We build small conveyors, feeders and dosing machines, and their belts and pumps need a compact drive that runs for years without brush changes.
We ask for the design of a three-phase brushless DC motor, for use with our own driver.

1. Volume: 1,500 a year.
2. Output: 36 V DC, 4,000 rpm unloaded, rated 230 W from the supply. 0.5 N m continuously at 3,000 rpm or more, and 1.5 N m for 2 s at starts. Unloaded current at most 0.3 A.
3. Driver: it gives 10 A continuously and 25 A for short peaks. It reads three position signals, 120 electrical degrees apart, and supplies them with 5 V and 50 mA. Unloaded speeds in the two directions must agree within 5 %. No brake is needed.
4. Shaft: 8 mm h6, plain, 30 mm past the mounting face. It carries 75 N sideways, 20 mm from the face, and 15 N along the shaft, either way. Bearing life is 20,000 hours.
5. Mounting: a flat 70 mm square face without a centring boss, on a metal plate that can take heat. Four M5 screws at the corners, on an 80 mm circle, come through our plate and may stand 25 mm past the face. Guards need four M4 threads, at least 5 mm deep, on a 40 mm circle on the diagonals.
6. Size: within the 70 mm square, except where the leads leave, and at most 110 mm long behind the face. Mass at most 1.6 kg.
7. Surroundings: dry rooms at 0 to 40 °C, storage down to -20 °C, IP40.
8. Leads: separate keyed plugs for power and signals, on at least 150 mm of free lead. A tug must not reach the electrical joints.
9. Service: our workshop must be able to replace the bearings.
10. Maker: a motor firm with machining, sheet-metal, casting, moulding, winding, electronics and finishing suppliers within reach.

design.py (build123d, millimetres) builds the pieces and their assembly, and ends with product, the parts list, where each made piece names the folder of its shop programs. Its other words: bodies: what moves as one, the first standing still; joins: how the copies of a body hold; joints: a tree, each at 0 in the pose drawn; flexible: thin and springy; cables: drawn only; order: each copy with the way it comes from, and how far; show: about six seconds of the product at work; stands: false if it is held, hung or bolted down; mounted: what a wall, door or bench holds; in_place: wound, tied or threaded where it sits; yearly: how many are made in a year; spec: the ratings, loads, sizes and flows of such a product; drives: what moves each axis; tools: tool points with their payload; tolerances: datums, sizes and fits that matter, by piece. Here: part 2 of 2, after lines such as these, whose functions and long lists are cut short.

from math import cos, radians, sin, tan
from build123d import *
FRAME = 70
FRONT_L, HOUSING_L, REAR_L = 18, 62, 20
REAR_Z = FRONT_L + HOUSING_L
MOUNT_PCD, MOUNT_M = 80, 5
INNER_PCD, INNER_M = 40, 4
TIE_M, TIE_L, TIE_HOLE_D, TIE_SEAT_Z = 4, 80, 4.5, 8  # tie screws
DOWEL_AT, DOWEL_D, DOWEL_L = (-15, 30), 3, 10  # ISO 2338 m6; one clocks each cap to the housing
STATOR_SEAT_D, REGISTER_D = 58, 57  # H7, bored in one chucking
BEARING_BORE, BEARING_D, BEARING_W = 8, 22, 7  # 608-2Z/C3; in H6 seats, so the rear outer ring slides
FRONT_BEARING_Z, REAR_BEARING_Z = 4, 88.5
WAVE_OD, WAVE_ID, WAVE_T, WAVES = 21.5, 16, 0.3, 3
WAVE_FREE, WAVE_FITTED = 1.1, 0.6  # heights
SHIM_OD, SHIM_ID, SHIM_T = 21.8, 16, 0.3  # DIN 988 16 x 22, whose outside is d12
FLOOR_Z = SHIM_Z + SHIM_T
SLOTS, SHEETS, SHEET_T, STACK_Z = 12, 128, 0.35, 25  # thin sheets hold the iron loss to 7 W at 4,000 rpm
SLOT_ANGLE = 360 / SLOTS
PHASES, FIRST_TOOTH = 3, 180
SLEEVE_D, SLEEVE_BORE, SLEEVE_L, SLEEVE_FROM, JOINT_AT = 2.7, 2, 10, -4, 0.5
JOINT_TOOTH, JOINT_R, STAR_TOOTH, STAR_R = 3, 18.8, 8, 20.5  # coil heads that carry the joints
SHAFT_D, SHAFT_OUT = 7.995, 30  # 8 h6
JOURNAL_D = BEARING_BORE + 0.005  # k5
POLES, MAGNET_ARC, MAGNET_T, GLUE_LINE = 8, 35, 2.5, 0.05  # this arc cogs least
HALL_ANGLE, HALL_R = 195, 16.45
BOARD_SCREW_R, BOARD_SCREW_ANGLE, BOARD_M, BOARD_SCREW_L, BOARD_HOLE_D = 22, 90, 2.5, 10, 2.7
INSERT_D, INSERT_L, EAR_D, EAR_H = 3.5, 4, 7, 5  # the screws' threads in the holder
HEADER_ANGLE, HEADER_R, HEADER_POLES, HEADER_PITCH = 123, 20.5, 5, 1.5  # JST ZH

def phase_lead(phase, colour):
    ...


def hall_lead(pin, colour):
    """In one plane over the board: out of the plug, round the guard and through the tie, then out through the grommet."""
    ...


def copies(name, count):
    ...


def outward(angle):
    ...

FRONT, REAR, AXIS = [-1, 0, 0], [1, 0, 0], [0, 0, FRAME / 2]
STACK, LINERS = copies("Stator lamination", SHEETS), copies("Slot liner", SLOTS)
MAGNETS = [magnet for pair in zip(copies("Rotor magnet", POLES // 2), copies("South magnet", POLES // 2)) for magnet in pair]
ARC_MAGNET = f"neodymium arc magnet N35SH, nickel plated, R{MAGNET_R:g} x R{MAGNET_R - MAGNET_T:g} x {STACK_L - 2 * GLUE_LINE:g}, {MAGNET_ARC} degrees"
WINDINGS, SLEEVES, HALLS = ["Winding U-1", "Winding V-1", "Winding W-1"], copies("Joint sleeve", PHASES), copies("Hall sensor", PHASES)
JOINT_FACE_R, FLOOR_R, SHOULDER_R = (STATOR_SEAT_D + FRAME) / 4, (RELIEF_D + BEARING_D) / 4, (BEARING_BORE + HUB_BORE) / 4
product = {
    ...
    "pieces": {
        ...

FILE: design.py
        "Sensor holder": {"folder": "sensor_holder", "material": "PA6-GF30 V0", "finish": "black plastic"},
        "Grommet": {"folder": "grommet", "material": "rubber NBR", "finish": "black rubber"},
        "Phase grommet": {"folder": "phase_grommet", "material": "rubber NBR", "finish": "black rubber"},
        # Class 8.8 at 2.5 N m, with threadlocker: 3.1 kN each, 1.8 kN at -20 C and 4.4 kN at 80 C
        "Tie screw": {"bought": f"ISO4762 M{TIE_M}x{TIE_L}", "finish": "blackened steel"},
        "Dowel": {"bought": f"ISO2338 {DOWEL_D}x{DOWEL_L}"},
        "Board screw": {"bought": f"ISO7045 M{BOARD_M}x{BOARD_SCREW_L}"},  # 0.3 N m, lacquered once the timing is set
        "Insert": {"bought": f"INSERT M{BOARD_M}x{INSERT_L}"},
        # Two greased and shielded 608-2Z/C3: the k5 journals would close the normal clearance. Each is listed as its two rings
        "Bearing inner ring": {"bought": "BEARING 608"},
        "Bearing outer ring": {"bought": "BEARING 608"},
        "Wave washer": {"bought": f"wave washer {WAVE_OD} x {WAVE_ID} x {WAVE_T}, free height {WAVE_FREE}, for a {BEARING_D} mm bearing seat, may be pressed flat", "material": "spring steel", "finish": "blackened steel", "grams": 0.3, "flexible": True},
        "Shim": {"bought": f"shim ring DIN 988 {SHIM_ID} x {BEARING_D} x {SHIM_T}, thickness picked at assembly", "material": "spring steel", "finish": "steel", "grams": 0.4},
        "Rotor magnet": {"bought": f"{ARC_MAGNET}, north outside, marked red", "material": "neodymium", "finish": "nickel", "grams": 7.2},
        "South magnet": {"bought": f"{ARC_MAGNET}, south outside", "material": "neodymium", "finish": "nickel", "grams": 7.2},
        "Rotor wrap": {"bought": "glass-fibre epoxy banding tape 0.25, class F", "material": "glass fibre", "finish": "#8a8a55 plastic", "grams": 2},
        "Sensor magnet": {"bought": "bonded neodymium ring magnet 27 x 10 x 4, isotropic, for 8 poles on the rim", "material": "neodymium", "finish": "dark grey plastic", "grams": 12},
        "Hall sensor": {"bought": "Hall latch SS41F, 5 V 6 mA, flat TO-92", "material": "epoxy", "finish": "black plastic", "grams": 0.1},
        "Joint sleeve": {"bought": "glass-braid sleeving 2 mm bore, class F", "material": "glass fibre", "finish": "#e8dcb0 plastic", "grams": 0.05},
        "Star splice": {"bought": "magnet-wire crimp splice for 1.7 mm2, 20 A", "material": "brass", "finish": "brass", "grams": 0.1},
        "Star sleeve": {"bought": "glass-braid sleeving 3 mm bore, class F", "material": "glass fibre", "finish": "#e8dcb0 plastic", "grams": 0.05},
        "Power plug": {"bought": "keyed 3-pole plug MR30, 15 A, 30 A peak", "material": "PA6", "finish": "yellow plastic", "grams": 2},
        "Hall plug": {"bought": "keyed 5-pole plug JST XHP-5 with crimp contacts, 3 A", "material": "PA6", "finish": "white plastic", "grams": 0.6},
        "Board header": {"bought": "keyed 5-pole side-entry header JST S5B-ZR, 1 A", "material": "PA6", "finish": "white plastic", "grams": 0.2},
        "Board plug": {"bought": "keyed 5-pole plug JST ZHR-5 with crimp contacts, 1 A", "material": "PA6", "finish": "white plastic", "grams": 0.1},
        "Hall tie": {"bought": "cable tie 100 x 2.5, heat stabilised", "material": "PA6", "finish": "black plastic", "grams": 0.1},
        "Phase tie": {"bought": "cable tie 100 x 2.5, heat stabilised, black", "material": "PA6", "finish": "black plastic", "grams": 0.1},
    },
    "bodies": {
        "frame": ["Housing-1", "Front cap-1", "Rear cap-1"],
        "rotor": ["Shaft-1", "Rotor core-1", *copies("Balance ring", 2), *MAGNETS, "Rotor wrap-1", "Sensor magnet-1", *copies("Bearing inner ring", 2)],
    },
    "joins": [
        *[[a, b, "glue"] for a, b in zip(STACK, STACK[1:])],  # bonding varnish
        *[[sheet, "Housing-1", "glue"] for sheet in STACK],  # epoxy cured at 120 C, so the housing stays tight when it runs hot
        ["End insulator-1", STACK[0], "glue"], ["End insulator-2", STACK[-1], "glue"],  # impregnating varnish, as on liners and sleeves
        *[[liner, "End insulator-2", "glue"] for liner in LINERS],
        *[[wire, end, "glue"] for wire in WINDINGS for end in copies("End insulator", 2)],
        *[["Star splice-1", wire, "crimp"] for wire in WINDINGS],
        # The sleeves are laced to the coil heads before varnishing; the cord is left off
        *[[sleeve, wire, "glue"] for sleeve, wire in zip(SLEEVES, WINDINGS)],
        ["Star sleeve-1", "Star splice-1", "glue"],
        *[[part, "Shaft-1", "press"] for part in ["Rotor core-1", *copies("Bearing inner ring", 2)]],  # on the knurl and the k5 journals
        *[[ring, "Rotor core-1", "glue"] for ring in copies("Balance ring", 2)],  # class F epoxy, as on the magnets
        *[[magnet, part, "glue"] for magnet in MAGNETS for part in ("Rotor core-1", "Rotor wrap-1")],
        ["Sensor magnet-1", "Shaft-1", "glue"],
        ["Sensor holder-1", "Sensor board-1", "glue"],
        *[[sensor, "Sensor holder-1", "glue"] for sensor in HALLS],
        *[[part, "Sensor board-1", "solder"] for part in [*HALLS, "Board header-1"]],
        ["Board plug-1", "Board header-1", "press"],
        *[[insert, "Sensor holder-1", "press"] for insert in copies("Insert", 2)],
        ["Hall tie-1", "Sensor board-1", "tie"],
        ["Dowel-1", "Front cap-1", "press"], ["Dowel-2", "Rear cap-1", "press"],
    ],
    "joints": [{"name": "shaft", "type": "hinge", "on": "frame", "moves": "rotor", "at": AXIS, "axis": REAR}],
    "drives": [{"joint": "shaft", "by": ["Winding U-1", "Rotor magnet-1"], "rated": 0.5, "peak": 1.5, "speed": 4000 * 6, "brake": False}],
    "tools": [{"on": "Shaft-1", "at": [-20, 0, FRAME / 2], "payload_kg": 7.5}],
    # Rails, both from the outside driver, which also holds the current limit and the stop circuit:
    #   36 V, 6.5 A rated and 19 A peak: its three half bridges -> power plug -> thick yellow, green, blue -> windings U, V, W -> star point
    #   5 V, 30 mA: its sensor supply -> Hall plug -> red and black -> board plug and header -> sensor board -> three latches
    # Signals: open-collector latches U, V, W with pull-ups on the board -> header and board plug -> thin yellow, green, blue -> Hall plug -> its Hall inputs
    "cables": [
        *[phase_lead(phase, colour) for phase, colour in enumerate(("yellow", "green", "blue"))],
        *[hall_lead(pin, colour) for pin, colour in enumerate(("black", "yellow", "green", "blue", "red"))],
    ],
    "order": [
        {"group": "stator", "steps": [
            {"put": STACK[:1]},
            *[{"put": [sheet], "from": REAR, "travel": 5} for sheet in STACK[1:]],
            {"put": LINERS, "from": REAR, "travel": 55},
            {"put": ["End insulator-1"], "from": FRONT, "travel": 15},
            {"put": ["End insulator-2"], "from": REAR, "travel": 15},
            *[{"put": [wire], "in_place": "wound"} for wire in WINDINGS],
            *[{"put": [SLEEVES[k]], "from": outward(FIRST_TOOTH + JOINT_TOOTH * SLOT_ANGLE + 90), "travel": JOINT_AT - SLEEVE_FROM + 0.5} for k in (0, 2, 1)],
            *[{"put": [part], "from": outward(FIRST_TOOTH + STAR_TOOTH * SLOT_ANGLE - 90), "travel": 7} for part in ("Star splice-1", "Star sleeve-1")],
        ]},
        {"group": "rotor", "steps": [
            {"put": ["Shaft-1"]},
            {"put": ["Rotor core-1"], "from": FRONT, "travel": 110},
            {"put": ["Balance ring-2"], "from": REAR, "travel": 30},
            *[{"put": [magnet], "from": outward(k * 360 / POLES), "travel": 15} for k, magnet in enumerate(MAGNETS)],
            {"put": ["Balance ring-1"], "from": FRONT, "travel": 60},
            {"put": ["Rotor wrap-1"], "in_place": "wound"},
            {"put": ["Sensor magnet-1"], "from": REAR, "travel": 20},
            {"put": ["Bearing inner ring-1", "Bearing outer ring-1"], "from": FRONT, "travel": 50},
            {"put": ["Bearing inner ring-2", "Bearing outer ring-2"], "from": REAR, "travel": 15},
        ]},
        {"group": "sensors", "steps": [
            {"put": ["Sensor holder-1"]},
            {"put": copies("Insert", 2), "from": REAR, "travel": 10},
            {"put": HALLS, "from": REAR, "travel": 15},
            {"put": ["Sensor board-1"], "from": REAR, "travel": 15},
            {"put": ["Board header-1"], "from": FRONT, "travel": 15},
            {"put": ["Board plug-1"], "path": [[5 * v for v in outward(HALL_ANGLE - HEADER_ANGLE - 90)], [-15, 0, 0]]},
            {"put": ["Hall tie-1"], "in_place": "tied"},
        ]},
        {"group": "rear end", "steps": [
            {"put": ["Rear cap-1"]},
            {"put": ["Dowel-2"], "from": FRONT, "travel": 15},
            {"put": ["@sensors"], "from": FRONT, "travel": 25},
            {"put": copies("Board screw", 2), "from": REAR, "travel": 20},
            {"put": ["Grommet-1"], "from": FRONT, "travel": 20},
            {"put": ["Shim-1"], "from": FRONT, "travel": 25},
            {"put": ["Wave washer-1"], "from": FRONT, "travel": 25},
        ]},
        {"group": "wound housing", "steps": [
            {"put": ["Housing-1"]},
            {"put": ["@stator"], "from": REAR, "travel": 70},
            {"put": ["Phase grommet-1"], "from": REAR, "travel": 15},
            {"put": ["Phase tie-1"], "in_place": "tied"},
        ]},
        {"group": "front end", "steps": [
            {"put": ["Front cap-1"]},
            {"put": ["Dowel-1"], "from": REAR, "travel": 15},
        ]},
        # The rear end lies on its back, and all the rest goes down onto it, with the leads already dressed and tied
        {"put": ["@rear end"]},
        {"put": ["@wound housing"], "from": FRONT, "travel": 20},
        {"put": ["@rotor"], "from": FRONT, "travel": 90},
        {"put": ["@front end"], "from": FRONT, "travel": 60},
        {"put": copies("Tie screw", 4), "from": FRONT, "travel": 95},
        {"put": ["Power plug-1", "Hall plug-1"], "from": [0, 0, 1], "travel": 20},
    ],
    "show": [{"move": {"shaft": 360}, "seconds": 1.5}, {"move": {"shaft": 2160}, "seconds": 2.5, "steady": True}, {"move": {"shaft": 0}, "seconds": 2}],
    # The four lengths that the shim makes up, the stator's shoulder, and the k5 journals
    "tolerances": {
        "Front cap": {"features": [{"at": [FLOOR_R, 0, FRONT_BEARING_Z], "place": 0.05}]},
        "Rear cap": {"features": [{"at": [FLOOR_R, 0, FLOOR_Z - REAR_Z], "place": 0.05}]},
        "Housing": {"datums": [[0, JOINT_FACE_R, HOUSING_L], [0, STATOR_SEAT_D / 2, HOUSING_L / 2], [*DOWEL_AT, HOUSING_L]],
                    "features": [{"at": [0, JOINT_FACE_R, 0], "place": 0.1}, {"at": [0, (REGISTER_D + STATOR_SEAT_D) / 4, STACK_Z - FRONT_L], "place": 0.1}]},
        "Shaft": {"features": [*[{"at": [SHOULDER_R, 0, z], "place": 0.05} for z in (FRONT_BEARING_Z + BEARING_W, REAR_BEARING_Z)],
                               *[{"at": [JOURNAL_D / 2, 0, z + BEARING_W / 2], "size": [-0.004, 0.002]} for z in (FRONT_BEARING_Z, REAR_BEARING_Z)]]},
    },
    "stands": False,
    "mounted": ["Front cap-1"],
    "spec": {
        "grams": 1400,
        "volts": 36, "watts": 230, "ip": 40,
        "mates": [["Front cap-1", f"PCD {MOUNT_PCD}"], ["Front cap-1", f"PCD {INNER_PCD}"]],
        "loads": [{"on": "Shaft-1", "newtons": 75, "way": [0, 0, -1], "at": [-20, 0, FRAME / 2]},
                  {"on": "Shaft-1", "newtons": 15, "way": REAR, "at": [-SHAFT_OUT, 0, FRAME / 2]},
                  {"joint": "shaft", "newton_metres": 1.5}],
    },
}
